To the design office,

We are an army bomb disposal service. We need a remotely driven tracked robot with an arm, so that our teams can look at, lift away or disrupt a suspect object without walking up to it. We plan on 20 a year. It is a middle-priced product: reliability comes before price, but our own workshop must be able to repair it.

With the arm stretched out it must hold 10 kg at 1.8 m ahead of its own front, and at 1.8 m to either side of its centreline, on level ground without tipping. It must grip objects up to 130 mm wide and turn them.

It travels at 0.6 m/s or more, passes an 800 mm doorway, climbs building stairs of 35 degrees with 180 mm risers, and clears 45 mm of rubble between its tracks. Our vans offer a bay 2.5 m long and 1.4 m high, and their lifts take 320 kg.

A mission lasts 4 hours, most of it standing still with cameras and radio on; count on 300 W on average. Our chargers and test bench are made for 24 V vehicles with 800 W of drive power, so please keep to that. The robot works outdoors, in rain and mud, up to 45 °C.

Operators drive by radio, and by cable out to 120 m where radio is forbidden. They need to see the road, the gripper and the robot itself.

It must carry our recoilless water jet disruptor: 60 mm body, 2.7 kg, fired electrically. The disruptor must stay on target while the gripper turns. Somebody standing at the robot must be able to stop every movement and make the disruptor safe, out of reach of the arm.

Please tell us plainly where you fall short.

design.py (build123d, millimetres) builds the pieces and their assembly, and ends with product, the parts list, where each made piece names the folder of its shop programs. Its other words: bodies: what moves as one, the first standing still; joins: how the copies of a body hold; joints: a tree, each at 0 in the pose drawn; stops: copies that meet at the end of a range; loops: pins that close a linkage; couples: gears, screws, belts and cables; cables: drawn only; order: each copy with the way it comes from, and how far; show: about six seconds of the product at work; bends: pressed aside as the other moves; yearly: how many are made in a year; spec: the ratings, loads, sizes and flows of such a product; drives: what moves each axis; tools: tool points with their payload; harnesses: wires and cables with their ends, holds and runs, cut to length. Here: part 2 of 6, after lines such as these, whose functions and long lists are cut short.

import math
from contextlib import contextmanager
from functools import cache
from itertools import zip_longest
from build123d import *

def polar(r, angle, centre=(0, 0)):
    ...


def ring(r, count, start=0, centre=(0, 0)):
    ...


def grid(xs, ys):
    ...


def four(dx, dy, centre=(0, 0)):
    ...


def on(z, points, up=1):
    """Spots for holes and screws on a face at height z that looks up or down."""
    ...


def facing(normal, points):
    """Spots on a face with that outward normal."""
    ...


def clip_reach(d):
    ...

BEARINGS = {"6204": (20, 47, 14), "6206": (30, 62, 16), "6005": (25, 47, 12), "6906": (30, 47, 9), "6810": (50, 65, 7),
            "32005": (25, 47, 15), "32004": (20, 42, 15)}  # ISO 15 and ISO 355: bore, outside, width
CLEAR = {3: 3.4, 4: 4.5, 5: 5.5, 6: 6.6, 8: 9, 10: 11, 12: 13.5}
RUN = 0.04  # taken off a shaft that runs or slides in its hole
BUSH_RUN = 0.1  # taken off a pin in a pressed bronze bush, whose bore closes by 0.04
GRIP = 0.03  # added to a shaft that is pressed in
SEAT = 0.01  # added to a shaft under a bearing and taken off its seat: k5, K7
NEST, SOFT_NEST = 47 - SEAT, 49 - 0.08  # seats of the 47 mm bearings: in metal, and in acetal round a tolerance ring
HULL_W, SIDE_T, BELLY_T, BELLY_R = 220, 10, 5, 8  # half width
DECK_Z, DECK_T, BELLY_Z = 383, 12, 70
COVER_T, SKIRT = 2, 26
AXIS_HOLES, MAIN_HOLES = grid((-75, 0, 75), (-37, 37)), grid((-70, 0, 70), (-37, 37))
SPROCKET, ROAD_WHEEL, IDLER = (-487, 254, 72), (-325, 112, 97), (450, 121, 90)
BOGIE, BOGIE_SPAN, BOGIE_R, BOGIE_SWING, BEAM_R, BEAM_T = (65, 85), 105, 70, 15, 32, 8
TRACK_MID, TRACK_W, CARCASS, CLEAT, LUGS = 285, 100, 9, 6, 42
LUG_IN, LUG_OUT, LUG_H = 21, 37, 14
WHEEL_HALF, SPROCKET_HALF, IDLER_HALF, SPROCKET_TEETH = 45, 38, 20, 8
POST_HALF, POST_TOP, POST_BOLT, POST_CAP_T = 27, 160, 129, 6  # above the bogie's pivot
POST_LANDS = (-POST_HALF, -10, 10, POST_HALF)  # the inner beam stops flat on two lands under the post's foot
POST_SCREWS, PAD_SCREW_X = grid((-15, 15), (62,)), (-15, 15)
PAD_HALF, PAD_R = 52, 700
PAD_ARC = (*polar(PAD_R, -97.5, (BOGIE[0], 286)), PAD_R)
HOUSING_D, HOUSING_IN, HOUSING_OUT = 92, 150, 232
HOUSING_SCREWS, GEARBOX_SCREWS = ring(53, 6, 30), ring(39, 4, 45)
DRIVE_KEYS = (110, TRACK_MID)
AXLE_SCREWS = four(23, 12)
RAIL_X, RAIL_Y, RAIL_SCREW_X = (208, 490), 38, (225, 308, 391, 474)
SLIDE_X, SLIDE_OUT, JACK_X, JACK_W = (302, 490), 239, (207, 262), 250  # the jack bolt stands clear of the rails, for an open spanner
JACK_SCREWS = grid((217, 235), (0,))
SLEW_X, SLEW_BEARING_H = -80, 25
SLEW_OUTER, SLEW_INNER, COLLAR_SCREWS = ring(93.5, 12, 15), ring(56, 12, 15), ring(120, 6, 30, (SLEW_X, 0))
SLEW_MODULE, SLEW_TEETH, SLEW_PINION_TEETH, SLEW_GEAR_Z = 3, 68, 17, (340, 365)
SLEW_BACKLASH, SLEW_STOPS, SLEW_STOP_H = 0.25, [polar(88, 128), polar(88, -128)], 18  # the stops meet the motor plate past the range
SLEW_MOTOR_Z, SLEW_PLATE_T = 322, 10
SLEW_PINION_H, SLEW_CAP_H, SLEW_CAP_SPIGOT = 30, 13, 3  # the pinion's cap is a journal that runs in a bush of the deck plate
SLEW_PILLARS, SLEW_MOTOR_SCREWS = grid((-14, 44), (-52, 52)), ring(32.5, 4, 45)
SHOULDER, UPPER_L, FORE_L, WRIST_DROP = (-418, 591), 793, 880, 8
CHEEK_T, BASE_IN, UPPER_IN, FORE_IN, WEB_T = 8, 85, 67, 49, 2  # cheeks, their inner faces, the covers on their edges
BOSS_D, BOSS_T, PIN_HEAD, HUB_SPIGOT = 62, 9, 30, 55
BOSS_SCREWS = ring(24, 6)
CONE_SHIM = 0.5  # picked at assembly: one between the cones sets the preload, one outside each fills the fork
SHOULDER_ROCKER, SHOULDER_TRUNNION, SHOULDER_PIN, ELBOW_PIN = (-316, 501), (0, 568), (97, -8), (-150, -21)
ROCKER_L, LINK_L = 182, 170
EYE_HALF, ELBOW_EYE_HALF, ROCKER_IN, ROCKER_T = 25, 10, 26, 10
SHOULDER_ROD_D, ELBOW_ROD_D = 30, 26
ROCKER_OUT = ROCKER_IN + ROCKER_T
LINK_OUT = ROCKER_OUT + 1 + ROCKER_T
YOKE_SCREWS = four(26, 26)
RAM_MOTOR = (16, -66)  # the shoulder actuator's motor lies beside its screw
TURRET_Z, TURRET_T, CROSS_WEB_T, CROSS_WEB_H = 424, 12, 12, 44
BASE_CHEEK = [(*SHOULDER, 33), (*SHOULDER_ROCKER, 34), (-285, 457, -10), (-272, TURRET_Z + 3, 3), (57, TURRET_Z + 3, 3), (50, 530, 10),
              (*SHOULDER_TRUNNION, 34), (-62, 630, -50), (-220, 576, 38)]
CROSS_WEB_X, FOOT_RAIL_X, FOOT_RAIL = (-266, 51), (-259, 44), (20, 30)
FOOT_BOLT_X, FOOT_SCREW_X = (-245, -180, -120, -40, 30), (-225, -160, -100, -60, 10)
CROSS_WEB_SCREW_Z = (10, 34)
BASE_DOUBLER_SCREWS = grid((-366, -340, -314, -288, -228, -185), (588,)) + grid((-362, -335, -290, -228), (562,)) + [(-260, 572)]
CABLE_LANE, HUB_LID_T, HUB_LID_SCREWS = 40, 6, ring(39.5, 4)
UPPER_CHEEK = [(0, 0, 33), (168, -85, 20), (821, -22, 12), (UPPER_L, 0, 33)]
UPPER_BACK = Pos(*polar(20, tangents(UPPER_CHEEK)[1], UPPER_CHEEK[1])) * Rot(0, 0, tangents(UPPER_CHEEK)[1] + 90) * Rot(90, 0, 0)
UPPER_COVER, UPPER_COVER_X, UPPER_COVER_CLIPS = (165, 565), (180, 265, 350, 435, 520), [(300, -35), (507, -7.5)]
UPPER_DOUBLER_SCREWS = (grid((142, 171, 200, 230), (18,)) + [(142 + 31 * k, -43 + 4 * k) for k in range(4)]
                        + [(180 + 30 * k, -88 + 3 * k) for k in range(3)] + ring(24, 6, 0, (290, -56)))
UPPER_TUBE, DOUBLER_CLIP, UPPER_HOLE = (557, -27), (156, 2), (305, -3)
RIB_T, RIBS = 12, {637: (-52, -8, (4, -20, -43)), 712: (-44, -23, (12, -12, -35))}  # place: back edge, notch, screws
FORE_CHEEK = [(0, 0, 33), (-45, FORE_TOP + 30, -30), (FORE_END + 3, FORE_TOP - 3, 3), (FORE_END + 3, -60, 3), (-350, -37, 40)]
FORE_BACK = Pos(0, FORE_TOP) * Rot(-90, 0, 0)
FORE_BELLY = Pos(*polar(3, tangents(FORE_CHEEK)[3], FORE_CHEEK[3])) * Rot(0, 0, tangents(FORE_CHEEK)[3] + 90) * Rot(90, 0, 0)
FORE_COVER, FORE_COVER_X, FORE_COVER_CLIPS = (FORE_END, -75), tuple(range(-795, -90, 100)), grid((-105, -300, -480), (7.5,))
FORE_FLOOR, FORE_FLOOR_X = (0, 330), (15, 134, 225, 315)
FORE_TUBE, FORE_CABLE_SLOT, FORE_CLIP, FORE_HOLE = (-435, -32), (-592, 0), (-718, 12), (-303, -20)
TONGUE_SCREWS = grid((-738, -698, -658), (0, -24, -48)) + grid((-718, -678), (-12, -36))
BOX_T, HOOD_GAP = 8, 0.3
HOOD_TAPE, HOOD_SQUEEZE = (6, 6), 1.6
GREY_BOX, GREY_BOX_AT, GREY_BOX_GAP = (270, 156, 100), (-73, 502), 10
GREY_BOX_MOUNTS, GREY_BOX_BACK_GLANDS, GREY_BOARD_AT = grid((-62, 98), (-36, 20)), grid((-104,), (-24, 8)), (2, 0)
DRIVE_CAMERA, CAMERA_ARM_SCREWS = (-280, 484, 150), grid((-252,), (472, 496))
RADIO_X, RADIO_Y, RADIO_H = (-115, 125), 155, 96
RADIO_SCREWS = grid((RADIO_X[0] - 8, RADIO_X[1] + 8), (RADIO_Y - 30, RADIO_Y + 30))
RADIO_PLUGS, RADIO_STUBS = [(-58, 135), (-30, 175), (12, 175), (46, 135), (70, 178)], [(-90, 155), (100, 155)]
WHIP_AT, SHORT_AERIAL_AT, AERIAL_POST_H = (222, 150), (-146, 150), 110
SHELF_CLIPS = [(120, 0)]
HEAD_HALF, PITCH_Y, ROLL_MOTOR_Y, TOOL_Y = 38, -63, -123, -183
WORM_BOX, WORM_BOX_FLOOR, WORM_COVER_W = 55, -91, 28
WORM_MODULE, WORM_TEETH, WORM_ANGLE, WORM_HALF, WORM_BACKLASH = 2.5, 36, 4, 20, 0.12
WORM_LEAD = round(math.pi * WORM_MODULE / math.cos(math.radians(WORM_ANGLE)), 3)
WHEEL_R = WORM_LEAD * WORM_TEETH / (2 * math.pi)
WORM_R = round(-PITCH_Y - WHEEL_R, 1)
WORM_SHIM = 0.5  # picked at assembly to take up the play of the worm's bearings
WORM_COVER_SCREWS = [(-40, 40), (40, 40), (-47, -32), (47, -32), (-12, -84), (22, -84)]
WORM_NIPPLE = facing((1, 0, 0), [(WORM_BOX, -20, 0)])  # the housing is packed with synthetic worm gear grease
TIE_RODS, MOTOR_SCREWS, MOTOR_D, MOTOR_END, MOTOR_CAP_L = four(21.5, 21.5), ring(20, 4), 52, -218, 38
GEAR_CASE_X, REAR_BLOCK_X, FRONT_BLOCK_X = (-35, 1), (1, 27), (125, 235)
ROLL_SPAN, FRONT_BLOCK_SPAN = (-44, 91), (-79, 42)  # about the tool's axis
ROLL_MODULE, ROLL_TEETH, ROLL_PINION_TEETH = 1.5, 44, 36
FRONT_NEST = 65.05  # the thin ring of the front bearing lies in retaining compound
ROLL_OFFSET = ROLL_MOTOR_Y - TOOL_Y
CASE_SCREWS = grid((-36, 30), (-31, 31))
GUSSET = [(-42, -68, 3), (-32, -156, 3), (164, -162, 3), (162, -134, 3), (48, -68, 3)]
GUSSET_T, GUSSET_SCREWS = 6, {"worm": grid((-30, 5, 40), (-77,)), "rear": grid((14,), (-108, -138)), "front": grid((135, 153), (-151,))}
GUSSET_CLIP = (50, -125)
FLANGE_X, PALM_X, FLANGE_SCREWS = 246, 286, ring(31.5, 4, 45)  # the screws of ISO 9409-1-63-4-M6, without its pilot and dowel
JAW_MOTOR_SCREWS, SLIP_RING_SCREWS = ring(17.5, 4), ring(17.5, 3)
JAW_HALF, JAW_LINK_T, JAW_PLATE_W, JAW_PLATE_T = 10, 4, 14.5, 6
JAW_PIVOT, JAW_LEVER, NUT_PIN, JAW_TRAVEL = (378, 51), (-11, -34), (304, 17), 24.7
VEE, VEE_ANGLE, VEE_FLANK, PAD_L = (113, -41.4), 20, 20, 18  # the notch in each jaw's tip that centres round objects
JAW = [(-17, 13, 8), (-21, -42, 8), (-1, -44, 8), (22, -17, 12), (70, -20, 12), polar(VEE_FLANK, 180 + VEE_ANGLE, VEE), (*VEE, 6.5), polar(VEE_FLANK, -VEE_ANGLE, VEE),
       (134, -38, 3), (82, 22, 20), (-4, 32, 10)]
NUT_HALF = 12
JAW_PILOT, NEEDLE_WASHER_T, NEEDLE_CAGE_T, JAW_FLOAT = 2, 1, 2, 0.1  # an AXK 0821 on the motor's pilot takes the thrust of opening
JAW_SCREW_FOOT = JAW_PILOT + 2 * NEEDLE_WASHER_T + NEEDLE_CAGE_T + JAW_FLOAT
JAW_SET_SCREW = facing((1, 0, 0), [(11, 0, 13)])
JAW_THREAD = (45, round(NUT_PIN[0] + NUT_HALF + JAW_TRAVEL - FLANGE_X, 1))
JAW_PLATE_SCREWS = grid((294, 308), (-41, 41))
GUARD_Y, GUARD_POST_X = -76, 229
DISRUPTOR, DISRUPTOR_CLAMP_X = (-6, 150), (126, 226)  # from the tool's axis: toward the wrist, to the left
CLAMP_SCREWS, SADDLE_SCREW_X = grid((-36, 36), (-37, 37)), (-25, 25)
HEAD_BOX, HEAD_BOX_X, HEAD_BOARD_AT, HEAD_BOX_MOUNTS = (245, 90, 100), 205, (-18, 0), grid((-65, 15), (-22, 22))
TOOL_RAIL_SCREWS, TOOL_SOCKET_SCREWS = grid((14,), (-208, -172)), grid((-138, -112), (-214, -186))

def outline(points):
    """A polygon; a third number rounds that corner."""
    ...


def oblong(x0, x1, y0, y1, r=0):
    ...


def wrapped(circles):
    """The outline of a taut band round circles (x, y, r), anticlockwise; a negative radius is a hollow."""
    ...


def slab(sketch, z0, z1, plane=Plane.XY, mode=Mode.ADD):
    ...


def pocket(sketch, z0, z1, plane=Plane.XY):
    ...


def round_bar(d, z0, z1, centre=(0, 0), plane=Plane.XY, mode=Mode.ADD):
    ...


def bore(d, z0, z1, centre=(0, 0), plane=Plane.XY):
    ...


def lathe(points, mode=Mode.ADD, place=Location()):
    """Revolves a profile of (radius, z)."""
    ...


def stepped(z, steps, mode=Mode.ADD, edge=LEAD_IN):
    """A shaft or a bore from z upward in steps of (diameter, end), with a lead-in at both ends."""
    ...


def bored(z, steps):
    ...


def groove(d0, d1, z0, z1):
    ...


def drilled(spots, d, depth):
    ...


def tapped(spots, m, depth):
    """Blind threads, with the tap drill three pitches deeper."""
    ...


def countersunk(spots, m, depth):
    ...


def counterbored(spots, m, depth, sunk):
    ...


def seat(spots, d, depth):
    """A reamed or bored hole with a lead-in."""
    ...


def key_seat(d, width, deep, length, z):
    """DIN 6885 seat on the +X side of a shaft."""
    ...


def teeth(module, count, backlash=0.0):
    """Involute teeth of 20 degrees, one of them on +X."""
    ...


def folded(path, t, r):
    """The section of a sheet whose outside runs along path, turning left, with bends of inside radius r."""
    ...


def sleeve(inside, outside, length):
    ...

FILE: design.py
@cache
def make_sprocket():
    r = SPROCKET[2]
    with BuildPart() as wheel:
        stepped(-SPROCKET_HALF, [(2 * r, SPROCKET_HALF)])
        bored(-SPROCKET_HALF, [(30, SPROCKET_HALF)])
        notch = outline([(r + 2, -13), (r + 2, 13), (r - LUG_H - 3, 7.5, 8.5), (r - LUG_H - 3, -7.5, 8.5)])
        for k in range(SPROCKET_TEETH):
            pocket(Rot(0, 0, 360 * k / SPROCKET_TEETH) * notch, -SPROCKET_HALF, SPROCKET_HALF)
        drilled(on(SPROCKET_HALF, ring(46, SPROCKET_TEETH, 180 / SPROCKET_TEETH)), 19, 2 * SPROCKET_HALF)
        pocket(oblong(0, 18.3, -4, 4), -SPROCKET_HALF, SPROCKET_HALF)  # DIN 6885 keyway for 8 x 7
    return wheel.part


def track_wheel(r, dish):
    """A wheel with two grooves for the track's lugs, two 6204 seats and a ring-shaped recess in each face."""
    stepped(-WHEEL_HALF, [(2 * r, WHEEL_HALF)], edge=1.5)
    bored(-WHEEL_HALF, [(SOFT_NEST, 14 - WHEEL_HALF), (40, WHEEL_HALF - 14), (SOFT_NEST, WHEEL_HALF)])
    for s in (1, -1):
        groove(2 * (r - LUG_H - 2), 2 * r + 2, s * (LUG_IN - 1.5), s * (LUG_OUT + 1.5))
        groove(*dish, s * (WHEEL_HALF - 3), s * WHEEL_HALF)


@cache
def make_road_wheel():
    with BuildPart() as wheel:
        track_wheel(ROAD_WHEEL[2], (124, 164))
        drilled(on(WHEEL_HALF, ring(44, 8, 35)), 19, 2 * WHEEL_HALF)
    return wheel.part


@cache
def make_bogie_wheel():
    with BuildPart() as wheel:
        track_wheel(BOGIE_R, (84, 108))
    return wheel.part


@cache
def make_idler():
    with BuildPart() as wheel:
        stepped(-IDLER_HALF, [(2 * IDLER[2], IDLER_HALF), (66, IDLER_HALF + 8)], edge=1)
        bored(-IDLER_HALF, [(NEST, 14 - IDLER_HALF), (40, IDLER_HALF - 6), (NEST, IDLER_HALF + 8)])
        drilled(on(IDLER_HALF, ring(53, 8, 40)), 19, 2 * IDLER_HALF)
    return wheel.part


@cache
def make_drive_housing():
    with BuildPart() as housing:
        stepped(HOUSING_IN, [(HOUSING_D, HULL_W), (120, HOUSING_OUT)])
        bored(HOUSING_IN, [(62 - SEAT, 172), (54, 208), (62 - SEAT, HOUSING_OUT)])
        drilled(on(HOUSING_OUT, HOUSING_SCREWS), CLEAR[6], HOUSING_OUT - HULL_W)
        counterbored(on(HOUSING_OUT, GEARBOX_SCREWS), 6, HOUSING_OUT - HOUSING_IN, 14)
    return housing.part


@cache
def make_drive_shaft():
    end = TRACK_MID + SPROCKET_HALF - 0.5
    with BuildPart() as shaft:
        stepped(75, [(30 - RUN, 155), (30 + SEAT, 224), (40, TRACK_MID - SPROCKET_HALF), (30 - RUN, end)])
        groove(28.6, 32, 154.4, 156)  # DIN 471
        for z in DRIVE_KEYS:
            key_seat(30, 8, 4, 50, z)
        tapped(on(end, [(0, 0)]), 10, 22)
    return shaft.part


@cache
def make_traction_motor():
    with BuildPart() as motor:
        slab(oblong(-45, 45, -45, 45, 14), -90, 0)
        round_bar(62 - RUN, 0, 3)
        for d, x0, x1 in ((80, 45, 125), (100, 125, 275), (88, 275, 320)):  # planetary stages, motor, brake with encoder
            round_bar(d, x0, x1, (0, -45), Plane.YZ)
        slab(oblong(282, 314, -24, 24, 3), -120, -45)
        bore(45.4, -84, 3)
        bore(72.4, -55.2, -34.8)
        drilled(on(0, GEARBOX_SCREWS), 6, 14)
    return motor.part


@cache
def make_traction_motor_output():
    with BuildPart() as hub:
        round_bar(45, -83.8, -1)
        round_bar(72, -55, -35)  # its crown wheel
        bore(30, -84, 0)
        pocket(oblong(0, 18.3, -4, 4), -84, 0)
    return hub.part


@cache
def make_road_wheel_axle():
    end = TRACK_MID + WHEEL_HALF - 0.5
    with BuildPart() as axle:
        stepped(HULL_W, [(70, HULL_W + 13), (42, TRACK_MID - WHEEL_HALF - 1), (28, TRACK_MID - WHEEL_HALF), (20, end)])
        drilled(on(HULL_W, AXLE_SCREWS, -1), 8, 13)
        tapped(on(end, [(0, 0)]), 8, 18)
    return axle.part


@cache
def make_idler_axle():
    end = TRACK_MID + IDLER_HALF + 7.5
    with BuildPart() as axle:
        stepped(SLIDE_OUT, [(70, SLIDE_OUT + 12), (28, TRACK_MID - IDLER_HALF), (20, end)])
        drilled(on(SLIDE_OUT, AXLE_SCREWS, -1), CLEAR[8], 12)
        tapped(on(end, [(0, 0)]), 8, 18)
    return axle.part


@cache
def make_tensioner_rail():
    half = (RAIL_X[1] - RAIL_X[0]) / 2
    with BuildPart() as rail:
        slab(outline([(28, 0), (47, 0), (47, 18), (20, 18), (20, 10.2), (28, 10.2)]), -half, half, Plane.YZ)
        countersunk(on(18, [(x - sum(RAIL_SCREW_X) / 4, RAIL_Y) for x in RAIL_SCREW_X]), 6, 18)
    return rail.part


@cache
def make_tensioner_slide():
    with BuildPart() as block:
        slab(oblong(*SLIDE_X, -27.8, 27.8), HULL_W, HULL_W + 10)
        slab(oblong(*SLIDE_X, -19.5, 19.5), HULL_W, SLIDE_OUT)
        drilled(on(SLIDE_OUT, [(IDLER[0] + x, y) for x, y in AXLE_SCREWS]), 8, SLIDE_OUT - HULL_W)
        slab(oblong(SLIDE_X[0], SLIDE_X[0] + 30, -19.5, 19.5), SLIDE_OUT, JACK_W + 11)
        drilled(facing((-1, 0, 0), [(SLIDE_X[0], 0, JACK_W)]), 10, 30)  # the idler comes in by 25 to change the track
    return block.part


@cache
def make_jack_block():
    with BuildPart() as block:
        slab(oblong(*JACK_X, -19.5, 19.5, 2), HULL_W, JACK_W + 10)
        pocket(oblong(JACK_X[0], JACK_X[1] - 16, -20, 20), HULL_W + 15, JACK_W + 10)
        drilled(on(HULL_W + 15, JACK_SCREWS), 8, 15)
    return block.part


@cache
def make_bogie_post():
    swing = math.radians(BOGIE_SWING)
    foot = [(x, (BEAM_R + abs(x) * math.sin(swing)) / math.cos(swing)) for x in POST_LANDS]
    w0, w1 = TRACK_MID - WHEEL_HALF + 1, TRACK_MID + WHEEL_HALF - 1
    with BuildPart() as post:
        slab(oblong(-POST_HALF, POST_HALF, -POST_HALF, POST_TOP), w0, w1)
        slab(outline([*foot, (POST_HALF, POST_TOP), (-POST_HALF, POST_TOP)]), HULL_W, w0)
        bored(w0, [(30, w1)])
        drilled(on(w1, [(0, POST_BOLT)]), CLEAR[12], w1 - HULL_W)
        tapped(on(HULL_W, POST_SCREWS, -1), 8, 18)
        tapped(facing((0, 1, 0), [(x, POST_TOP, TRACK_MID) for x in PAD_SCREW_X]), 6, 14)
    return post.part


@cache
def make_post_cap():
    with BuildPart() as cap:
        slab(oblong(-46, 46, -WHEEL_HALF, WHEEL_HALF, 3), 0, POST_CAP_T)
        drilled(on(POST_CAP_T, grid(PAD_SCREW_X, (0,))), CLEAR[6], POST_CAP_T)
    return cap.part


@cache
def make_track_skid():
    with BuildPart() as pad:
        slab(oblong(-PAD_HALF, PAD_HALF, 0, 50), -WHEEL_HALF, WHEEL_HALF)
        centre = (PAD_ARC[0] - BOGIE[0], PAD_ARC[1] - BOGIE[1] - POST_TOP - POST_CAP_T)
        round_bar(2 * PAD_R, -WHEEL_HALF, WHEEL_HALF, centre, mode=Mode.INTERSECT)
        for z in (LUG_IN - 1.5, -LUG_OUT - 1.5):
            pocket(oblong(-PAD_HALF, PAD_HALF, 10, 50), z, z + LUG_OUT - LUG_IN + 3)
        holes = facing((0, 1, 0), [(x, 50, 0) for x in PAD_SCREW_X])
        drilled(holes, 10.2, 50)
        drilled(holes, 17, 43)
    return pad.part


@cache
def make_skid_sleeve():
    with BuildPart() as bush:  # it takes the screw's preload off the acetal
        stepped(0, [(10, 7), (16, 12)], edge=0.3)
        bore(CLEAR[6], 0, 12)
    return bush.part


@cache
def make_post_washer():
    with BuildPart() as washer:
        slab(oblong(-22, 22, -22, 22, 3), 0, 4)
        bore(CLEAR[12], 0, 4)
    return washer.part


def bogie_beam(outer):
    axles = grid((-BOGIE_SPAN, BOGIE_SPAN), (0,))
    with BuildPart() as beam:
        with BuildSketch():
            SlotCenterToCenter(2 * BOGIE_SPAN, 2 * BEAM_R)
        extrude(amount=BEAM_T)
        if outer:
            drilled(on(BEAM_T, axles), CLEAR[10], BEAM_T)
            bore(20, 0, BEAM_T)
        else:
            countersunk(on(BEAM_T, axles + [(0, 0)]), 8, BEAM_T)
    return beam.part


@cache
def make_bogie_axle():
    half = WHEEL_HALF + 1
    with BuildPart() as axle:
        stepped(-half, [(20, half)])
        tapped(on(half, [(0, 0)]), 10, 20)
        tapped(on(-half, [(0, 0)], -1), 8, 18)
    return axle.part


@cache
def make_bogie_pivot():
    half = WHEEL_HALF + 1
    with BuildPart() as pin:
        stepped(-half, [(25 - BUSH_RUN, half), (20 + 2 * GRIP, half + BEAM_T)])
        tapped(on(-half, [(0, 0)], -1), 8, 18)
    return pin.part


# ---------------------------------------------------------------- slew drive
@cache
def make_slew_bearing_outer_ring():
    with BuildPart() as race:
        round_bar(210, 0, SLEW_BEARING_H)
        bore(148, 0, SLEW_BEARING_H)
        counterbored(on(SLEW_BEARING_H, SLEW_OUTER), 8, SLEW_BEARING_H, 8.6)
    return race.part


@cache
def make_slew_bearing_inner_ring():
    with BuildPart() as race:
        round_bar(147.4, 0, SLEW_BEARING_H)
        bore(90, 0, SLEW_BEARING_H)
        drilled(on(SLEW_BEARING_H, SLEW_INNER), 8, SLEW_BEARING_H)
    return race.part


@cache
def make_slew_gear():
    z0, z1 = SLEW_GEAR_Z
    with BuildPart() as gear:
        slab(teeth(SLEW_MODULE, SLEW_TEETH, SLEW_BACKLASH), z0, z1)
        stepped(z1 - 1, [(136, DECK_Z), (90 - RUN, DECK_Z + 4)])
        bore(156, z0, z0 + 14)
        tapped(on(z0, SLEW_STOPS, -1), 8, 15)
        bored(z0 + 14, [(70, DECK_Z + 4)])
        drilled(on(DECK_Z, SLEW_INNER), CLEAR[8], DECK_Z - z0)
    return gear.part


@cache
def make_slew_pinion():
    with BuildPart() as gear:
        slab(teeth(SLEW_MODULE, SLEW_PINION_TEETH, SLEW_BACKLASH), 0, SLEW_PINION_H)
        bored(0, [(19, SLEW_PINION_H)])
        pocket(oblong(0, 12.3, -3, 3), 0, SLEW_PINION_H)  # DIN 6885 keyway for 6 x 6
    return gear.part


@cache
def make_slew_pinion_cap():
    with BuildPart() as cap:
        stepped(-SLEW_CAP_SPIGOT, [(19 - 0.02, 0), (30, 2), (20 - RUN, SLEW_CAP_H)])
        countersunk(on(SLEW_CAP_H, [(0, 0)]), 6, SLEW_CAP_H + SLEW_CAP_SPIGOT)
    return cap.part


@cache
def make_slew_motor_plate():
    with BuildPart() as plate:
        slab(oblong(-45, 58, -66, 66, 12), 0, SLEW_PLATE_T)
        seat(on(SLEW_PLATE_T, [(0, 0)]), 50, SLEW_PLATE_T)
        drilled(on(SLEW_PLATE_T, SLEW_PILLARS), CLEAR[8], SLEW_PLATE_T)
        countersunk(on(SLEW_PLATE_T, SLEW_MOTOR_SCREWS), 6, SLEW_PLATE_T)
    return plate.part


@cache
def make_slew_motor():
    with BuildPart() as motor:
        stepped(-215, [(58, -180), (63, -95), (81, 0), (50 - RUN, 5)])
        bore(25.4, -20, 5)
        drilled(on(0, SLEW_MOTOR_SCREWS), 6, 12)
    return motor.part


def keyed_shaft(collar, shoulder, d, end, key, m):
    """A gear motor's output, with its key and the thread in its end."""
    with BuildPart() as shaft:
        stepped(-19.8, [(collar, shoulder), (d - 0.02, end)])
        slab(oblong(0, d / 2 + 0.4 * key, -key / 2, key / 2), shoulder + 1, end - 1)
        drilled(on(end, [(0, 0)]), m, 2.5 * m)
    return shaft.part


# ---------------------------------------------------------------- turret and arm
def pin_seat(centre):
    """In a cheek: the bore for a pin's head, amid the six screws of its boss."""
    bore(PIN_HEAD, 0, CHEEK_T, centre)
    countersunk(on(CHEEK_T, [(centre[0] + x, centre[1] + y) for x, y in BOSS_SCREWS]), 6, CHEEK_T)


def edge_threads(edge, xs):
    tapped([Pos(0, 0, CHEEK_T / 2) * edge * Pos(x, 0) for x in xs], 4, 8)


def other_hand(part):
    with BuildPart() as mirrored:
        add(part.mirror(Plane.XY))
    return mirrored.part


@cache
def make_turret_hub():
    with BuildPart() as hub:
        stepped(-4, [(90 - RUN, 0), (136, 4), (90 - RUN, 10)])
        bored(-4, [(70, 10)])
        drilled(on(4, SLEW_INNER), CLEAR[8], 4)
        tapped(on(10, HUB_LID_SCREWS), 4, 8)
    return hub.part


@cache
def make_hub_lid():
    with BuildPart() as lid:
        round_bar(89, 0, HUB_LID_T)
        bore(16, 0, HUB_LID_T)
        drilled(on(HUB_LID_T, HUB_LID_SCREWS), CLEAR[4], HUB_LID_T)
    return lid.part


@cache
def make_turret_plate():
    with BuildPart() as plate:
        slab(outline([(-275, -99, 6), (130, -99, 20), (130, 80, 20), (245, 110, 20), (245, 200, 20), (-170, 200, 20), (-170, 99, 12), (-275, 99, 6)]), -TURRET_T, 0)
        seat(on(0, [(SLEW_X, 0)]), 90, TURRET_T)
        drilled(on(0, [(SLEW_X + x, y) for x, y in SLEW_INNER]), CLEAR[8], TURRET_T)
        rails = grid(FOOT_BOLT_X, (FOOT_RAIL[0] / 2 - BASE_IN, BASE_IN - FOOT_RAIL[0] / 2))
        drilled(on(0, rails), 8, TURRET_T)
        drilled(on(0, [WHIP_AT, SHORT_AERIAL_AT]), 10, TURRET_T)
        drilled(on(0, RADIO_SCREWS + SHELF_CLIPS), 5, TURRET_T)
    return plate.part


@cache
def make_foot_rail():
    width, height = FOOT_RAIL
    with BuildPart() as rail:
        slab(oblong(*FOOT_RAIL_X, -width / 2, width / 2), 0, height)
        drilled(on(height, grid(FOOT_BOLT_X, (0,))), CLEAR[8], height)
        drilled(facing((0, 1, 0), [(x, width / 2, height / 2) for x in FOOT_SCREW_X]), 6, width)
    return rail.part


@cache
def make_cross_web():
    with BuildPart() as web:
        slab(oblong(-BASE_IN, BASE_IN, -CROSS_WEB_T / 2, CROSS_WEB_T / 2), 0, CROSS_WEB_H)
        for s in (1, -1):
            tapped(facing((s, 0, 0), [(s * BASE_IN, 0, z) for z in CROSS_WEB_SCREW_Z]), 6, 14)
            tapped(on(CROSS_WEB_H, [(s * (CABLE_LANE + clip_reach(8)), 0)]), 5, 8)
    return web.part


def base_cheek_screws():
    return grid(FOOT_SCREW_X, (TURRET_Z + FOOT_RAIL[1] / 2,)) + grid(CROSS_WEB_X, [TURRET_Z + z for z in CROSS_WEB_SCREW_Z])


def base_cheek(left):
    with BuildPart() as cheek:
        slab(wrapped(BASE_CHEEK), 0, CHEEK_T)
        pin_seat(SHOULDER)
        pin_seat(SHOULDER_ROCKER)
        bore(PIN_HEAD, 0, CHEEK_T, SHOULDER_TRUNNION)
        drilled(on(CHEEK_T, ring(24, 6, 0, SHOULDER_TRUNNION)), 6, CHEEK_T)
        countersunk(on(CHEEK_T, BASE_DOUBLER_SCREWS + base_cheek_screws()), 6, CHEEK_T)
        if left:
            box = Pos(*GREY_BOX_AT)
            drilled([box * spot for spot in on(CHEEK_T, GREY_BOX_MOUNTS)], 6, CHEEK_T)
            drilled([box * spot for spot in on(CHEEK_T, GREY_BOX_BACK_GLANDS)], 24, CHEEK_T)
            drilled(on(CHEEK_T, CAMERA_ARM_SCREWS), 6, CHEEK_T)
    return cheek.part


def doubler(shape, holes, clips=()):
    with BuildPart() as plate:
        slab(outline(shape), 0, CHEEK_T)
        drilled(on(CHEEK_T, holes), 6, CHEEK_T)
        for spot in clips:
            bore(5, 0, CHEEK_T, spot)
    return plate.part


def rib_screws():
    """Those of the ribs and of the cross tube."""
    return [(x, y) for x, (_, _, ys) in RIBS.items() for y in ys] + ring(24, 6, 0, UPPER_TUBE)


@cache
def make_left_upper_arm_cheek():
    with BuildPart() as cheek:
        slab(wrapped(UPPER_CHEEK), 0, CHEEK_T)
        bore(HUB_SPIGOT, 0, CHEEK_T)
        for centre in (SHOULDER_PIN, (UPPER_L, 0)):
            pin_seat(centre)
        countersunk(on(CHEEK_T, UPPER_DOUBLER_SCREWS + rib_screws()), 6, CHEEK_T)
        bore(8, 0, CHEEK_T, UPPER_HOLE)
        edge_threads(UPPER_BACK, UPPER_COVER_X)
    return cheek.part


def rib(back, notch, holes):
    """A frame across the upper arm; the folded forearm lies in its notch."""
    leg, top = FORE_IN + CHEEK_T + 1, holes[0] + 8
    with BuildPart() as frame:
        slab(outline([(-UPPER_IN, back), (-28, back), (-28, back + 11, 5), (-12, back + 11, 5), (-12, back), (UPPER_IN, back), (UPPER_IN, top),
                      (leg, top), (leg, notch, 3), (-leg, notch, 3), (-leg, top), (-UPPER_IN, top)]), 0, RIB_T)
        for s in (1, -1):
            for y in holes:
                spot = facing((s, 0, 0), [(s * UPPER_IN, y, RIB_T / 2)])
                drilled(spot, 6, UPPER_IN - leg) if y > notch else tapped(spot, 6, 10)
    return frame.part


def arm_cover(span, half, xs, clips=()):
    with BuildPart() as cover:
        slab(oblong(*span, -half - CHEEK_T - 0.5, half + CHEEK_T + 0.5, 2), 0, WEB_T)
        drilled(on(WEB_T, grid(xs, (-half - CHEEK_T / 2, half + CHEEK_T / 2))), CLEAR[4], WEB_T)
        for spot in clips:
            bore(CLEAR[5], 0, WEB_T, spot)
    return cover.part


def forearm_cheek(cable):
    with BuildPart() as cheek:
        slab(wrapped(FORE_CHEEK), 0, CHEEK_T)
        bore(HUB_SPIGOT, 0, CHEEK_T)
        pin_seat(ELBOW_PIN)
        countersunk(on(CHEEK_T, TONGUE_SCREWS + ring(24, 6, 30, FORE_TUBE)), 6, CHEEK_T)
        bore(10, 0, CHEEK_T, FORE_HOLE)
        edge_threads(FORE_BACK, FORE_COVER_X)
        edge_threads(FORE_BELLY, FORE_FLOOR_X)
        if cable:
            pocket(Pos(*FORE_CABLE_SLOT) * oblong(-28, 28, -9, 9, 8), 0, CHEEK_T)
            bore(5, 0, CHEEK_T, FORE_CLIP)
    return cheek.part


def cross_tube(half):
    with BuildPart() as tube:
        stepped(-half, [(BOSS_D, half)])
        groove(40, BOSS_D + 2, 10 - half, half - 10)
        bored(-half, [(32, half)])
        drilled(on(half, BOSS_SCREWS) + on(-half, BOSS_SCREWS, -1), 6, 10)
    return tube.part


def pivot_hub(half):
    """Pressed into both cheeks; it carries two 32005 bearings, and its waist leaves room for the cables and the elbow actuator's rod."""
    end = half + CHEEK_T
    with BuildPart() as hub:
        stepped(-end, [(HUB_SPIGOT + 2 * GRIP, -half), (BOSS_D, half), (HUB_SPIGOT + 2 * GRIP, end)])
        groove(42, BOSS_D + 2, 20 - half, half - 20)
        bored(-end, [(NEST, 15 - end), (40, 16 - half), (32, half - 16), (40, end - 15), (NEST, end)])
        drilled(facing((0, 1, 0), [(0, BOSS_D / 2, half - 12)]), 6, 13)
    return hub.part


def cone_spacer(half):
    """With its shim it stands between the cones of a hub, so that the pin's screw doesn't load the rollers."""
    return sleeve(25.5, 31, 2 * (half + CHEEK_T - BEARINGS["32005"][2]) - CONE_SHIM)


def boss(d, hub, length, t=BOSS_T):
    with BuildPart() as part:
        stepped(0, [(BOSS_D, t), (hub, length)], edge=0.4)
        bored(0, [(d, length)])
        drilled(on(t, BOSS_SCREWS), 6, t)
    return part.part


def headed_pin(d, half, short=0.0):
    with BuildPart() as pin:
        stepped(short - half, [(d - RUN, half), (PIN_HEAD - RUN, half + CHEEK_T)])
        tapped(on(short - half, [(0, 0)], -1), 8, 16)
    return pin.part


@cache
def make_shoulder_knee_pin():
    with BuildPart() as pin:
        stepped(-LINK_OUT - 4, [(20 - RUN, LINK_OUT + 4)])
        for s in (1, -1):
            groove(19, 22, s * (LINK_OUT + 0.2), s * (LINK_OUT + 1.5))  # DIN 471
    return pin.part


@cache
def make_trunnion_pin():
    with BuildPart() as pin:
        stepped(-CHEEK_T - 26, [(20 - RUN, -CHEEK_T - 0.7), (PIN_HEAD - RUN, 0), (66, 8)])
        countersunk(on(8, BOSS_SCREWS), 6, 8)
    return pin.part


@cache
def make_trunnion_yoke():
    half = BASE_IN - 1
    with BuildPart() as yoke:
        side = [(35, -40, 3), (35, 40, 3), (19, 62, 12), (19, half, 2)]
        slab(outline([(19, -half, 2), (19, -62, 12), *side, *[(-x, y, r) for x, y, r in side[::-1]], (-19, -62, 12), (-19, -half, 2)]), -18, 18)
        seat(on(18, [(0, 0)]), 50.4, 36)
        drilled(on(18, YOKE_SCREWS), CLEAR[8], 36)
        for s in (1, -1):
            seat(facing((0, s, 0), [(0, s * half, 0)]), 23, 28)
    return yoke.part


@cache
def make_shoulder_rocker():
    with BuildPart() as plate:
        slab(wrapped([(0, 0, 22), (ROCKER_L, 0, 18)]), 0, ROCKER_T)
        seat(on(ROCKER_T, [(0, 0)]), 30, ROCKER_T)
        seat(on(ROCKER_T, [(ROCKER_L, 0)]), 23, ROCKER_T)
    return plate.part


@cache
def make_rocker_hub():
    with BuildPart() as hub:
        stepped(-ROCKER_OUT, [(30 + 2 * GRIP, -ROCKER_IN), (36, ROCKER_IN), (30 + 2 * GRIP, ROCKER_OUT)])
        bored(-ROCKER_OUT, [(23, ROCKER_OUT)])
    return hub.part


@cache
def make_shoulder_link():
    with BuildPart() as bar:
        slab(wrapped([(0, 0, 18), (36, -42, -30), (LINK_L - 36, -42, -30), (LINK_L, 0, 18), (LINK_L - 36, 42, -30), (36, 42, -30)]), 0, ROCKER_T)
        seat(on(ROCKER_T, [(0, 0), (LINK_L, 0)]), 23, ROCKER_T)
    return bar.part


def actuator_eye(half):
    round_bar(36, -half, half)
    bored(-half, [(23, half)])


@cache
def make_elbow_actuator_rod():
    with BuildPart() as rod:
        round_bar(ELBOW_ROD_D, -440, -24, plane=Plane.YZ)
        slab(oblong(-24, 0, -12, 12), -ELBOW_EYE_HALF, ELBOW_EYE_HALF)
        actuator_eye(ELBOW_EYE_HALF)
    return rod.part


@cache
def make_shoulder_actuator_rod():
    with BuildPart() as rod:
        round_bar(SHOULDER_ROD_D, -300, -20, plane=Plane.YZ)
        bore(20, -50, -20, plane=Plane.YZ)
    return rod.part


@cache
def make_rod_eye():
    with BuildPart() as eye:
        round_bar(20, -46, -20, plane=Plane.YZ)
        round_bar(SHOULDER_ROD_D, -20, -5, plane=Plane.YZ)
        actuator_eye(EYE_HALF)
    return eye.part


@cache
def make_shoulder_actuator():
    with BuildPart() as unit:
        slab(oblong(-34, 34, -34, 34, 6), -70, -18, Plane.YZ)
        for d, x0, x1 in ((50, -18, 136), (56, -150, -70), (40, -160, -150)):
            round_bar(d, x0, x1, plane=Plane.YZ)
        bore(SHOULDER_ROD_D + 0.1, -146, 136, plane=Plane.YZ)
        drilled(facing((1, 0, 0), [(-18, y, z) for y, z in YOKE_SCREWS]), 8, 18)
    return unit.part


@cache
def make_shoulder_actuator_gearbox():
    with BuildPart() as can:  # behind the drawn-in rod: the screw's thrust bearings and two planetary stages
        round_bar(66, -288, -150, plane=Plane.YZ)
        chamfer(can.edges().sort_by(Axis.X)[-1], 4)
        bore(40, -164, -150, plane=Plane.YZ)
        round_bar(40, -298, -288, plane=Plane.YZ)
    return can.part


@cache
def make_shoulder_actuator_motor():
    with BuildPart() as motor:  # with the case of the belt that leads across to the gearbox
        slab(wrapped([(0, 0, 38), (*RAM_MOTOR, 35)]), -314, -288, Plane.YZ)
        fillet(motor.edges().group_by(Axis.X)[0], 3)
        bore(40, -302, -288, plane=Plane.YZ)
        for d, end in ((66, -150), (40, -140)):
            round_bar(d, -288, end, RAM_MOTOR, Plane.YZ)
    return motor.part


@cache
def make_shoulder_actuator_brake():
    with BuildPart() as brake:
        round_bar(66, -150, -120, RAM_MOTOR, Plane.YZ)
        fillet(brake.edges().filter_by(GeomType.CIRCLE), 3)
        bore(40, -150, -136, RAM_MOTOR, Plane.YZ)
    return brake.part


@cache
def make_elbow_actuator():
    with BuildPart() as unit:
        slab(oblong(-82, 27, -29, 29, 24), 22, 75, Plane.YZ)
        slab(oblong(0, 22, -16, 16), -EYE_HALF, EYE_HALF)
        round_bar(46, 75, 505, plane=Plane.YZ)
        round_bar(54, 75, 215, (-54, 0), Plane.YZ)
        bore(ELBOW_ROD_D + 0.1, 80, 505, plane=Plane.YZ)
        actuator_eye(EYE_HALF)
    return unit.part


@cache
def make_grease_nipple(body):
    with BuildPart() as nipple:
        lathe([(0, -5.5), (3, -5.5), (3, body), (2, body + 3), (3.2, body + 5), (2, body + 7.5), (0, body + 7.5)])
        slab(outline(ring(4, 6)), 0, body)
    return nipple.part


# ---------------------------------------------------------------- boxes, cameras and radio
def end_screws(size):
    return [spot for s in (1, -1) for spot in facing((s, 0, 0), [(s * size[0] / 2, y, BOX_T / 2) for y in (12 - size[1] / 2, 0, size[1] / 2 - 12)])]


def hood_screws(size):
    return on(size[2] + COVER_T, four(size[0] / 2 - BOX_T / 2, size[1] / 2 - 12))


def box_base(size, board_at, mounts, threads):
    with BuildPart() as base:
        slab(oblong(BOX_T - size[0] / 2, size[0] / 2 - BOX_T, -size[1] / 2, size[1] / 2), 0, BOX_T)
        tapped([spot * Pos(0, 0, -BOX_T) for spot in end_screws(size)], 4, 9)
        drilled(on(BOX_T, [(board_at[0] + x, board_at[1] + y) for x, y in AXIS_HOLES]), 3, BOX_T)
        countersunk(on(BOX_T, mounts), 6, BOX_T)
        for spot, d in threads.items():
            bore(d, 0, BOX_T, spot)
    return base.part


def box_end(size, holes):
    with BuildPart() as end:
        slab(outline([(-size[1] / 2, 0), (size[1] / 2, 0), (size[1] / 2, size[2], 4), (-size[1] / 2, size[2], 4)]), 0, BOX_T)
        drilled(on(BOX_T, grid((12 - size[1] / 2, 0, size[1] / 2 - 12), (BOX_T / 2,))), CLEAR[4], BOX_T)
        tapped(facing((0, 1, 0), [(s * (size[1] / 2 - 12), size[2], BOX_T / 2) for s in (1, -1)]), 4, 9)
        for spot, d in holes.items():
            bore(d, 0, BOX_T, spot)
    return end.part


def box_hood(size, visor=0, holes=()):
    half, top = size[1] / 2 + HOOD_GAP + COVER_T, size[2] + COVER_T
    with BuildPart() as hood:
        slab(folded([(half, 0), (half, top), (-half, top), (-half, 0)], COVER_T, 3), -size[0] / 2 - 1, size[0] / 2 + 1 + visor, Plane.YZ)
        drilled([*hood_screws(size), *holes], 4.8, COVER_T)
    return hood.part


def hood_seal(size):
    """Foam tape along the base and round the inside of both ends; it stands proud until the hood squeezes it."""
    (wide, thick), inside = HOOD_TAPE, size[0] / 2 - BOX_T
    half, top = size[1] / 2 + HOOD_GAP + HOOD_SQUEEZE, size[2] + HOOD_SQUEEZE
    with BuildPart() as tape:
        slab(folded([(half, BOX_T), (half, top), (-half, top), (-half, BOX_T)], wide, 0.5), -inside, inside, Plane.YZ)
        pocket(oblong(thick - inside, inside - thick, -half, half), BOX_T + thick, top)
    return tape.part


@cache
def make_camera_arm():
    with BuildPart() as arm:
        slab(oblong(-312, -242, DRIVE_CAMERA[1] - 20, DRIVE_CAMERA[1] + 20, 6), 0, 20)
        drilled(on(20, CAMERA_ARM_SCREWS), CLEAR[6], 20)
        counterbored(on(0, grid((DRIVE_CAMERA[0] - 22, DRIVE_CAMERA[0] - 6), (DRIVE_CAMERA[1],)), -1), 4, 20, 10)
    return arm.part


def bullet(foot):
    """The case of a small camera or lamp that looks along +X, on a foot with two M4 threads."""
    with BuildPart() as case:
        lathe([(0, -4), (27, -4, 4), (28, 66), (38, 70, 2), (38, 93, 2), (33, 93), (33, 86), (0, 86)], place=Pos(0, 0, foot) * Rot(0, 90, 0))
        slab(oblong(0, 28, -9, 9, 4), 0, foot)
        drilled(on(0, grid((6, 22), (0,)), -1), 4, 8)
    return case.part


@cache
def make_radio():
    with BuildPart() as unit:
        slab(oblong(RADIO_X[0] - 15, RADIO_X[1] + 15, RADIO_Y - 40, RADIO_Y + 40, 5), 0, 4)
        slab(oblong(*RADIO_X, RADIO_Y - 40, RADIO_Y + 40, 6), 4, RADIO_H)
        for x in range(RADIO_X[0] + 20, RADIO_X[1] - 20, 14):
            pocket(oblong(x, x + 8, RADIO_Y + 35, RADIO_Y + 40), 14, RADIO_H - 10)
        for socket in RADIO_PLUGS + RADIO_STUBS:
            round_bar(20, RADIO_H, RADIO_H + 6, socket)
        drilled(on(RADIO_H + 6, RADIO_PLUGS + RADIO_STUBS), 12, 9)
        drilled(on(4, RADIO_SCREWS), CLEAR[5], 4)
    return unit.part


@cache
def make_round_plug():
    with BuildPart() as plug:
        lathe([(0, -8), (6, -8), (6, 0), (10, 0), (10, 14), (8, 15), (8, 28), (5, 36), (0, 36)])
    return plug.part


def stub_aerial(height):
    with BuildPart() as aerial:
        lathe([(0, -8), (6, -8), (6, 0), (11, 0), (11, 18), (9, 20), (9, height - 42), (14, height - 40), (14, height, 3), (0, height)])
    return aerial.part


def whip(length, lean):
    with BuildPart() as aerial:
        lathe([(0, -11), (5, -11), (5, 0), (12, 0), (12, 30), (8, 34), (8, AERIAL_POST_H - 14), (5, AERIAL_POST_H), (0, AERIAL_POST_H)])
        lathe([(0, -4), (2.2, -4), (1.8, length - 10), (3, length - 8), (3, length, 1.5), (0, length)], place=Pos(0, 0, AERIAL_POST_H) * Rot(0, -lean, 0))
    return aerial.part

# ---------------------------------------------------------------- wrist pitch
@cache
def make_left_wrist_plate():
    with BuildPart() as plate:
        slab(outline([(-24, -58, 18), (64.5, -58), (64.5, 44, 4), (-24, 40, 18)]), 0, 18)
        slab(outline([(60, -48), (235, -48, 5), (235, 30, 5), (60, 30)]), 0, 10)
        pocket(oblong(-12, 12, -12, 12, 5), 0, 12)
        pocket(oblong(22, 54, -44, 30, 8), 0, 12)
        pocket(oblong(74, 128, -33, 15, 10), 0, 10)
        drilled(on(10, [(x + FORE_L, y + WRIST_DROP) for x, y in TONGUE_SCREWS]), 6, 10)
    return plate.part


@cache
def make_wrist_shaft():
    with BuildPart() as shaft:
        round_bar(30 - 0.01, -HEAD_HALF - 1, HEAD_HALF + 1)
        half = 12 - RUN / 2
        slab(oblong(-half, half, -half, half, 5.5), -HEAD_HALF - 12, HEAD_HALF + 12)
        key_seat(30, 8, 4, 40, 0)
        bore(14, -HEAD_HALF - 12, HEAD_HALF + 12)
    return shaft.part


def worm_gap(w, rim):
    """What the worm's thread sweeps out of its wheel on +X, in the section that lies w from the wheel's middle."""
    slope, root, tip = math.tan(math.radians(20)), WORM_R - 1.2 * WORM_MODULE, WORM_R + 1.2 * WORM_MODULE
    rack = [(-PITCH_Y - math.sqrt(r**2 - w**2), WORM_LEAD * math.asin(w / r) / math.tau, WORM_LEAD / 4 - (r - WORM_R) * slope + WORM_BACKLASH / 2)
            for r in (root + (tip - root) * k / 60 for k in range(61))]  # from the wheel's axis; the thread's middle and half its width

    def flank(radius, s):
        swept = [(s * middle + half - y) / WHEEL_R + math.atan2(y, x) for x, middle, half in rack if x < radius
                 for y in (math.sqrt(radius**2 - x**2), -math.sqrt(radius**2 - x**2))]
        return (*polar(radius, s * math.degrees(max(swept))), w)

    floor = rack[-1][0] + 0.1
    a, b = [[flank(floor + (rim - floor) * k / 7, s) for k in range(8)] for s in (1, -1)]
    return Wire([Edge.make_spline(a), Edge.make_line(a[-1], b[-1]), Edge.make_spline(b[::-1]), Edge.make_line(b[0], a[0])])


@cache
def make_worm_wheel():
    rim = WHEEL_R + 1.3 * WORM_MODULE
    gap = Solid.make_loft([worm_gap(6.2 * k, rim + 0.2) for k in range(-2, 3)])
    with BuildPart() as wheel:
        round_bar(2 * rim, -12, 12)
        Torus(-PITCH_Y, WORM_R - WORM_MODULE, mode=Mode.SUBTRACT)  # the throat
        add([Rot(0, 0, 360 * (k + 0.5) / WORM_TEETH) * gap for k in range(WORM_TEETH)], mode=Mode.SUBTRACT)
        stepped(-24, [(48, 24)])
        bored(-24, [(30, 24)])
        drilled(on(12, ring(31.5, 12, 15)), 11, 24)
        pocket(oblong(0, 18.3, -4, 4), -24, 24)  # DIN 6885 keyway for 8 x 7
    return wheel.part


@cache
def make_worm():
    tip, root, slope = WORM_R + WORM_MODULE, WORM_R - 1.2 * WORM_MODULE, math.tan(math.radians(20))
    gap = [(r, s * (WORM_LEAD / 4 + (r - WORM_R) * slope)) for r, s in ((root, -1), (tip + 0.5, -1), (tip + 0.5, 1), (root, 1))]
    turn = Solid.sweep((Plane.XZ * outline(gap)).face(), Edge.make_helix(WORM_LEAD, WORM_LEAD, WORM_R), is_frenet=True)
    with BuildPart() as worm:
        stepped(-50, [(20 + 2 * SEAT, -27), (26, -WORM_HALF), (2 * tip, WORM_HALF), (26, 27), (20 + 2 * SEAT, 42)])
        for k in range(-3, 3):
            add(Pos(0, 0, k * WORM_LEAD) * Rot(0, 0, 90) * turn, mode=Mode.SUBTRACT)
        bore(12.1, -50, -27)
        pocket(oblong(-11, 11, -2.1, 2.1), -50, -43)
    return worm.part


def worm_box_outline():
    return outline([(-WORM_BOX, WORM_BOX_FLOOR), (WORM_BOX, WORM_BOX_FLOOR), (WORM_BOX, WORM_BOX, 34), (-WORM_BOX, WORM_BOX, 34)])


@cache
def make_worm_housing():
    with BuildPart() as housing:
        slab(worm_box_outline(), -HEAD_HALF, WORM_COVER_W)
        bored(-HEAD_HALF, [(42, -34), (NEST, -25), (98, WORM_COVER_W)])
        seat(facing((1, 0, 0), [(WORM_BOX, PITCH_Y, 0)]), 42 - SEAT, WORM_BOX + 42)
        seat(facing((-1, 0, 0), [(-WORM_BOX, PITCH_Y, 0)]), 32, 14)
        for s in (1, -1):
            tapped(facing((s, 0, 0), [(s * WORM_BOX, PITCH_Y + y, w) for y, w in TIE_RODS]), 5, 11)
        tapped(on(WORM_COVER_W, WORM_COVER_SCREWS), 5, 8)
        drilled(WORM_NIPPLE, 6, 16)
        drilled(on(WORM_COVER_W, GUSSET_SCREWS["worm"]), CLEAR[6], 2)
        tapped(on(-HEAD_HALF, GUSSET_SCREWS["worm"], -1), 6, 12)
    return housing.part


@cache
def make_worm_cover():
    with BuildPart() as cover:
        slab(worm_box_outline(), WORM_COVER_W, HEAD_HALF)
        round_bar(98 - RUN, 25, WORM_COVER_W)
        seat(on(25, [(0, 0)], -1), NEST, 9)
        bore(42, 25, HEAD_HALF)
        countersunk(on(HEAD_HALF, WORM_COVER_SCREWS), 5, 10)
        drilled(on(HEAD_HALF, GUSSET_SCREWS["worm"]), 6, 10)
    return cover.part


@cache
def make_worm_end_cap():
    with BuildPart() as cap:
        slab(oblong(-27.5, 27.5, -27.5, 27.5, 5), 0, 5)
        round_bar(42 - RUN, WORM_SHIM - 13, 0)
        bore(35, -13, -10)
        drilled(on(5, TIE_RODS), CLEAR[5], 5)
        drilled(on(5, [(GUARD_Y - PITCH_Y, 0)]), 6, 15)
    return cap.part


def wrist_motor(length):
    with BuildPart() as motor:
        stepped(-length - 20, [(38, -length), (MOTOR_D, 0), (32 - RUN, 3)])
        bore(15.4, -20, 3)
        drilled(on(0, MOTOR_SCREWS), 5, 10)
    return motor.part


@cache
def make_pitch_motor_shaft():
    with BuildPart() as shaft:
        stepped(-19.8, [(15, 5), (12, 25)])
        round_bar(4, -9, 9, (0, 9), Plane.YZ)
    return shaft.part


@cache
def make_motor_cap():
    with BuildPart() as cap:
        slab(oblong(-28, 28, -28, 28, 6), 0, MOTOR_CAP_L)
        bore(MOTOR_D + 0.2, 0, 8)
        bore(42, 0, 31)
        drilled(on(MOTOR_CAP_L, TIE_RODS), CLEAR[5], MOTOR_CAP_L)
        drilled(facing((0, 1, 0), [(0, 28, 19)]), 12.5, 10)
    return cap.part


@cache
def make_left_gusset():
    with BuildPart() as plate:
        slab(outline(GUSSET), 0, GUSSET_T)
        countersunk(on(GUSSET_T, sum(GUSSET_SCREWS.values(), [])), 6, GUSSET_T)
        bore(5, 0, GUSSET_T, GUSSET_CLIP)
    return plate.part


# ---------------------------------------------------------------- wrist roll, drawn along Z
def flanks(points, sides=(1, -1)):
    """Spots on the sides of a block round the tool's axis, from points of the head's side view."""
    return [spot for s in sides for spot in facing((0, s, 0), [(y - TOOL_Y, s * HEAD_HALF, x) for x, y in points])]


@cache
def make_roll_gear_case():
    z0, z1 = GEAR_CASE_X
    with BuildPart() as case:
        slab(oblong(*ROLL_SPAN, -HEAD_HALF, HEAD_HALF, 3), z0, z1)
        bore(71, z0 + 10, z1)
        bore(59, z0 + 10, z1, (ROLL_OFFSET, 0))
        seat(on(z0, [(ROLL_OFFSET, 0)], -1), 32, 4)
        bore(20, z0, z0 + 10, (ROLL_OFFSET, 0))
        drilled(on(z0 + 10, [(ROLL_OFFSET + x, y) for x, y in MOTOR_SCREWS]), CLEAR[5], 10)
        bore(14, z0, z0 + 10)
        tapped(on(z0, [(ROLL_OFFSET + x, y) for x, y in TIE_RODS], -1), 5, 7)
        drilled(on(z0, SLIP_RING_SCREWS, -1), 4, 10)
        drilled(on(z0, CASE_SCREWS, -1), CLEAR[5], z1 - z0)
    return case.part


@cache
def make_rear_bearing_block():
    z0, z1 = REAR_BLOCK_X
    with BuildPart() as block:
        slab(oblong(*ROLL_SPAN, -HEAD_HALF, HEAD_HALF, 3), z0, z1)
        seat(on(z0, [(0, 0)], -1), NEST, 12)
        bore(40, z0, z1)
        bore(70, z1 - 3, z1)
        bore(42, z0, z1 - 4, (ROLL_OFFSET, 0))
        tapped(on(z0, CASE_SCREWS, -1), 5, 10)
        tapped(flanks(GUSSET_SCREWS["rear"]), 6, 12)
        tapped(flanks(TOOL_RAIL_SCREWS, [-1]), 6, 12)
    return block.part


@cache
def make_front_bearing_block():
    z0, z1 = FRONT_BLOCK_X
    with BuildPart() as block:
        slab(oblong(*FRONT_BLOCK_SPAN, -HEAD_HALF, HEAD_HALF), z0, z1)
        seat(on(z1, [(0, 0)]), FRONT_NEST, 7)
        bore(58, z1 - 10, z1)
        bore(55, z0, z1)
        bore(70, z0, z0 + 3)
        tapped(flanks(GUSSET_SCREWS["front"]), 6, 12)
        tapped(flanks([(sum(DISRUPTOR_CLAMP_X) / 2 + x, TOOL_Y + DISRUPTOR[0]) for x in SADDLE_SCREW_X], [1]), 8, 12)
        tapped(facing((-1, 0, 0), [(FRONT_BLOCK_SPAN[0], y, HEAD_BOX_X + x) for x, y in HEAD_BOX_MOUNTS]), 6, 10)
        tapped(facing((1, 0, 0), [(FRONT_BLOCK_SPAN[1], y, GUARD_POST_X) for y in (-28, 28)]), 5, 9)
        pocket(oblong(-62, -32, z0 + 8, z1 - 8, 11), -HEAD_HALF, HEAD_HALF, Plane.XZ)
        for y in (-HEAD_HALF, HEAD_HALF - 9):
            pocket(oblong(FRONT_BLOCK_SPAN[0], -48, y, y + 9), z0, z1)
    return block.part


@cache
def make_roll_spindle():
    with BuildPart() as spindle:
        stepped(-23, [(25 + SEAT, 13), (31, 28), (49, 226), (50 + SEAT, 235), (54, 236), (76, FLANGE_X)])
        bored(-23, [(12, 40), (30, 100), (43, FLANGE_X)])  # the spare length of the jaw motor's lead coils in the middle step
        groove(23.9, 27, -20.3, -19)  # DIN 471
        key_seat(25, 6, 3.5, 14, -9)
        drilled(on(FLANGE_X, FLANGE_SCREWS), 6, 10)
    return spindle.part


@cache
def make_roll_gear():
    with BuildPart() as gear:
        slab(teeth(ROLL_MODULE, ROLL_TEETH, 0.08), 0, 18)
        round_bar(31, 18, 20)
        bored(0, [(25, 20)])
        pocket(oblong(0, 15.1, -3, 3), 0, 20)  # DIN 6885 keyway for 6 x 6
    return gear.part


@cache
def make_roll_pinion():
    with BuildPart() as gear:
        slab(teeth(ROLL_MODULE, ROLL_PINION_TEETH, 0.08), 0, 18)
        bored(0, [(12, 18)])
        pocket(oblong(0, 7.8, -2, 2), 0, 18)  # DIN 6885 keyway for 4 x 4
    return gear.part


@cache
def make_slip_ring():
    with BuildPart() as stator:
        stepped(0, [(44, 3), (22, 34)])
        bore(12.4, 0, 20)
        drilled(on(3, SLIP_RING_SCREWS), CLEAR[4], 3)
    return stator.part


# ---------------------------------------------------------------- gripper
@cache
def make_palm():
    with BuildPart() as palm:
        half = [(52, JAW_PLATE_W), (22, 32, 10), (-22, 32, 10), (-52, JAW_PLATE_W)]
        slab(outline(half + [(-p[0], -p[1], *p[2:]) for p in half]), FLANGE_X, PALM_X)
        for x in (-52, 31):
            slab(oblong(x, x + 21, -JAW_PLATE_W, JAW_PLATE_W), PALM_X, PALM_X + 30)
        seat(on(FLANGE_X, [(0, 0)], -1), 26, 33)
        bore(12.2, FLANGE_X, PALM_X)
        counterbored(on(PALM_X, FLANGE_SCREWS), 6, 40, 19)
        counterbored(on(PALM_X, JAW_MOTOR_SCREWS), 4, 40, 6)
        drilled(facing((0, 1, 0), [(y, JAW_PLATE_W, x) for x, y in JAW_PLATE_SCREWS]), 5, 2 * JAW_PLATE_W)
    return palm.part


@cache
def make_jaw_motor():
    with BuildPart() as motor:
        stepped(-122, [(36, -104), (42, 0), (26 - RUN, JAW_PILOT)])
        bore(8.4, -20, JAW_PILOT)
        drilled(on(0, JAW_MOTOR_SCREWS), 4, 8)
    return motor.part


@cache
def make_jaw_motor_shaft():
    with BuildPart() as shaft:
        stepped(-19.8, [(8 - 0.02, 18)])
        pocket(oblong(3, 5, -4, 4), 4, 18)
    return shaft.part


@cache
def make_jaw_screw():
    with BuildPart() as screw:
        stepped(JAW_SCREW_FOOT, [(22, 24), (12 - RUN, 41), (9.4, JAW_THREAD[0]), (12, JAW_THREAD[1])])
        tapped(on(JAW_THREAD[1], [(0, 0)]), 4, 10)
        drilled(on(JAW_SCREW_FOOT, [(0, 0)], -1), 8, 13)
        drilled(JAW_SET_SCREW, 5, 9)
    return screw.part


@cache
def make_jaw_nut():
    with BuildPart() as nut:
        slab(oblong(-NUT_HALF, NUT_HALF, -25, 25, 4), -JAW_HALF, JAW_HALF)
        drilled(on(JAW_HALF, grid((0,), (-NUT_PIN[1], NUT_PIN[1]))), 6, 2 * JAW_HALF)
        bore(12, -NUT_HALF, NUT_HALF, plane=Plane.YZ)
    return nut.part


@cache
def make_jaw():
    with BuildPart() as jaw:
        slab(outline(JAW), -JAW_HALF, JAW_HALF)
        seat(on(JAW_HALF, [(0, 0)]), 16, 2 * JAW_HALF)
        bore(6, -JAW_HALF, JAW_HALF, JAW_LEVER)
    return jaw.part


@cache
def make_jaw_pad():
    with BuildPart() as pad:
        slab(oblong(-PAD_L / 2, PAD_L / 2, -JAW_HALF, JAW_HALF, 1), 0, 3)
    return pad.part


@cache
def make_jaw_link():
    length = JAW_PIVOT[0] + JAW_LEVER[0] - NUT_PIN[0]
    with BuildPart() as bar:
        slab(wrapped([(0, 0, 7.5), (length, 0, 7.5)]), 0, JAW_LINK_T)
        drilled(on(JAW_LINK_T, [(0, 0), (length, 0)]), 6.05, JAW_LINK_T)
    return bar.part
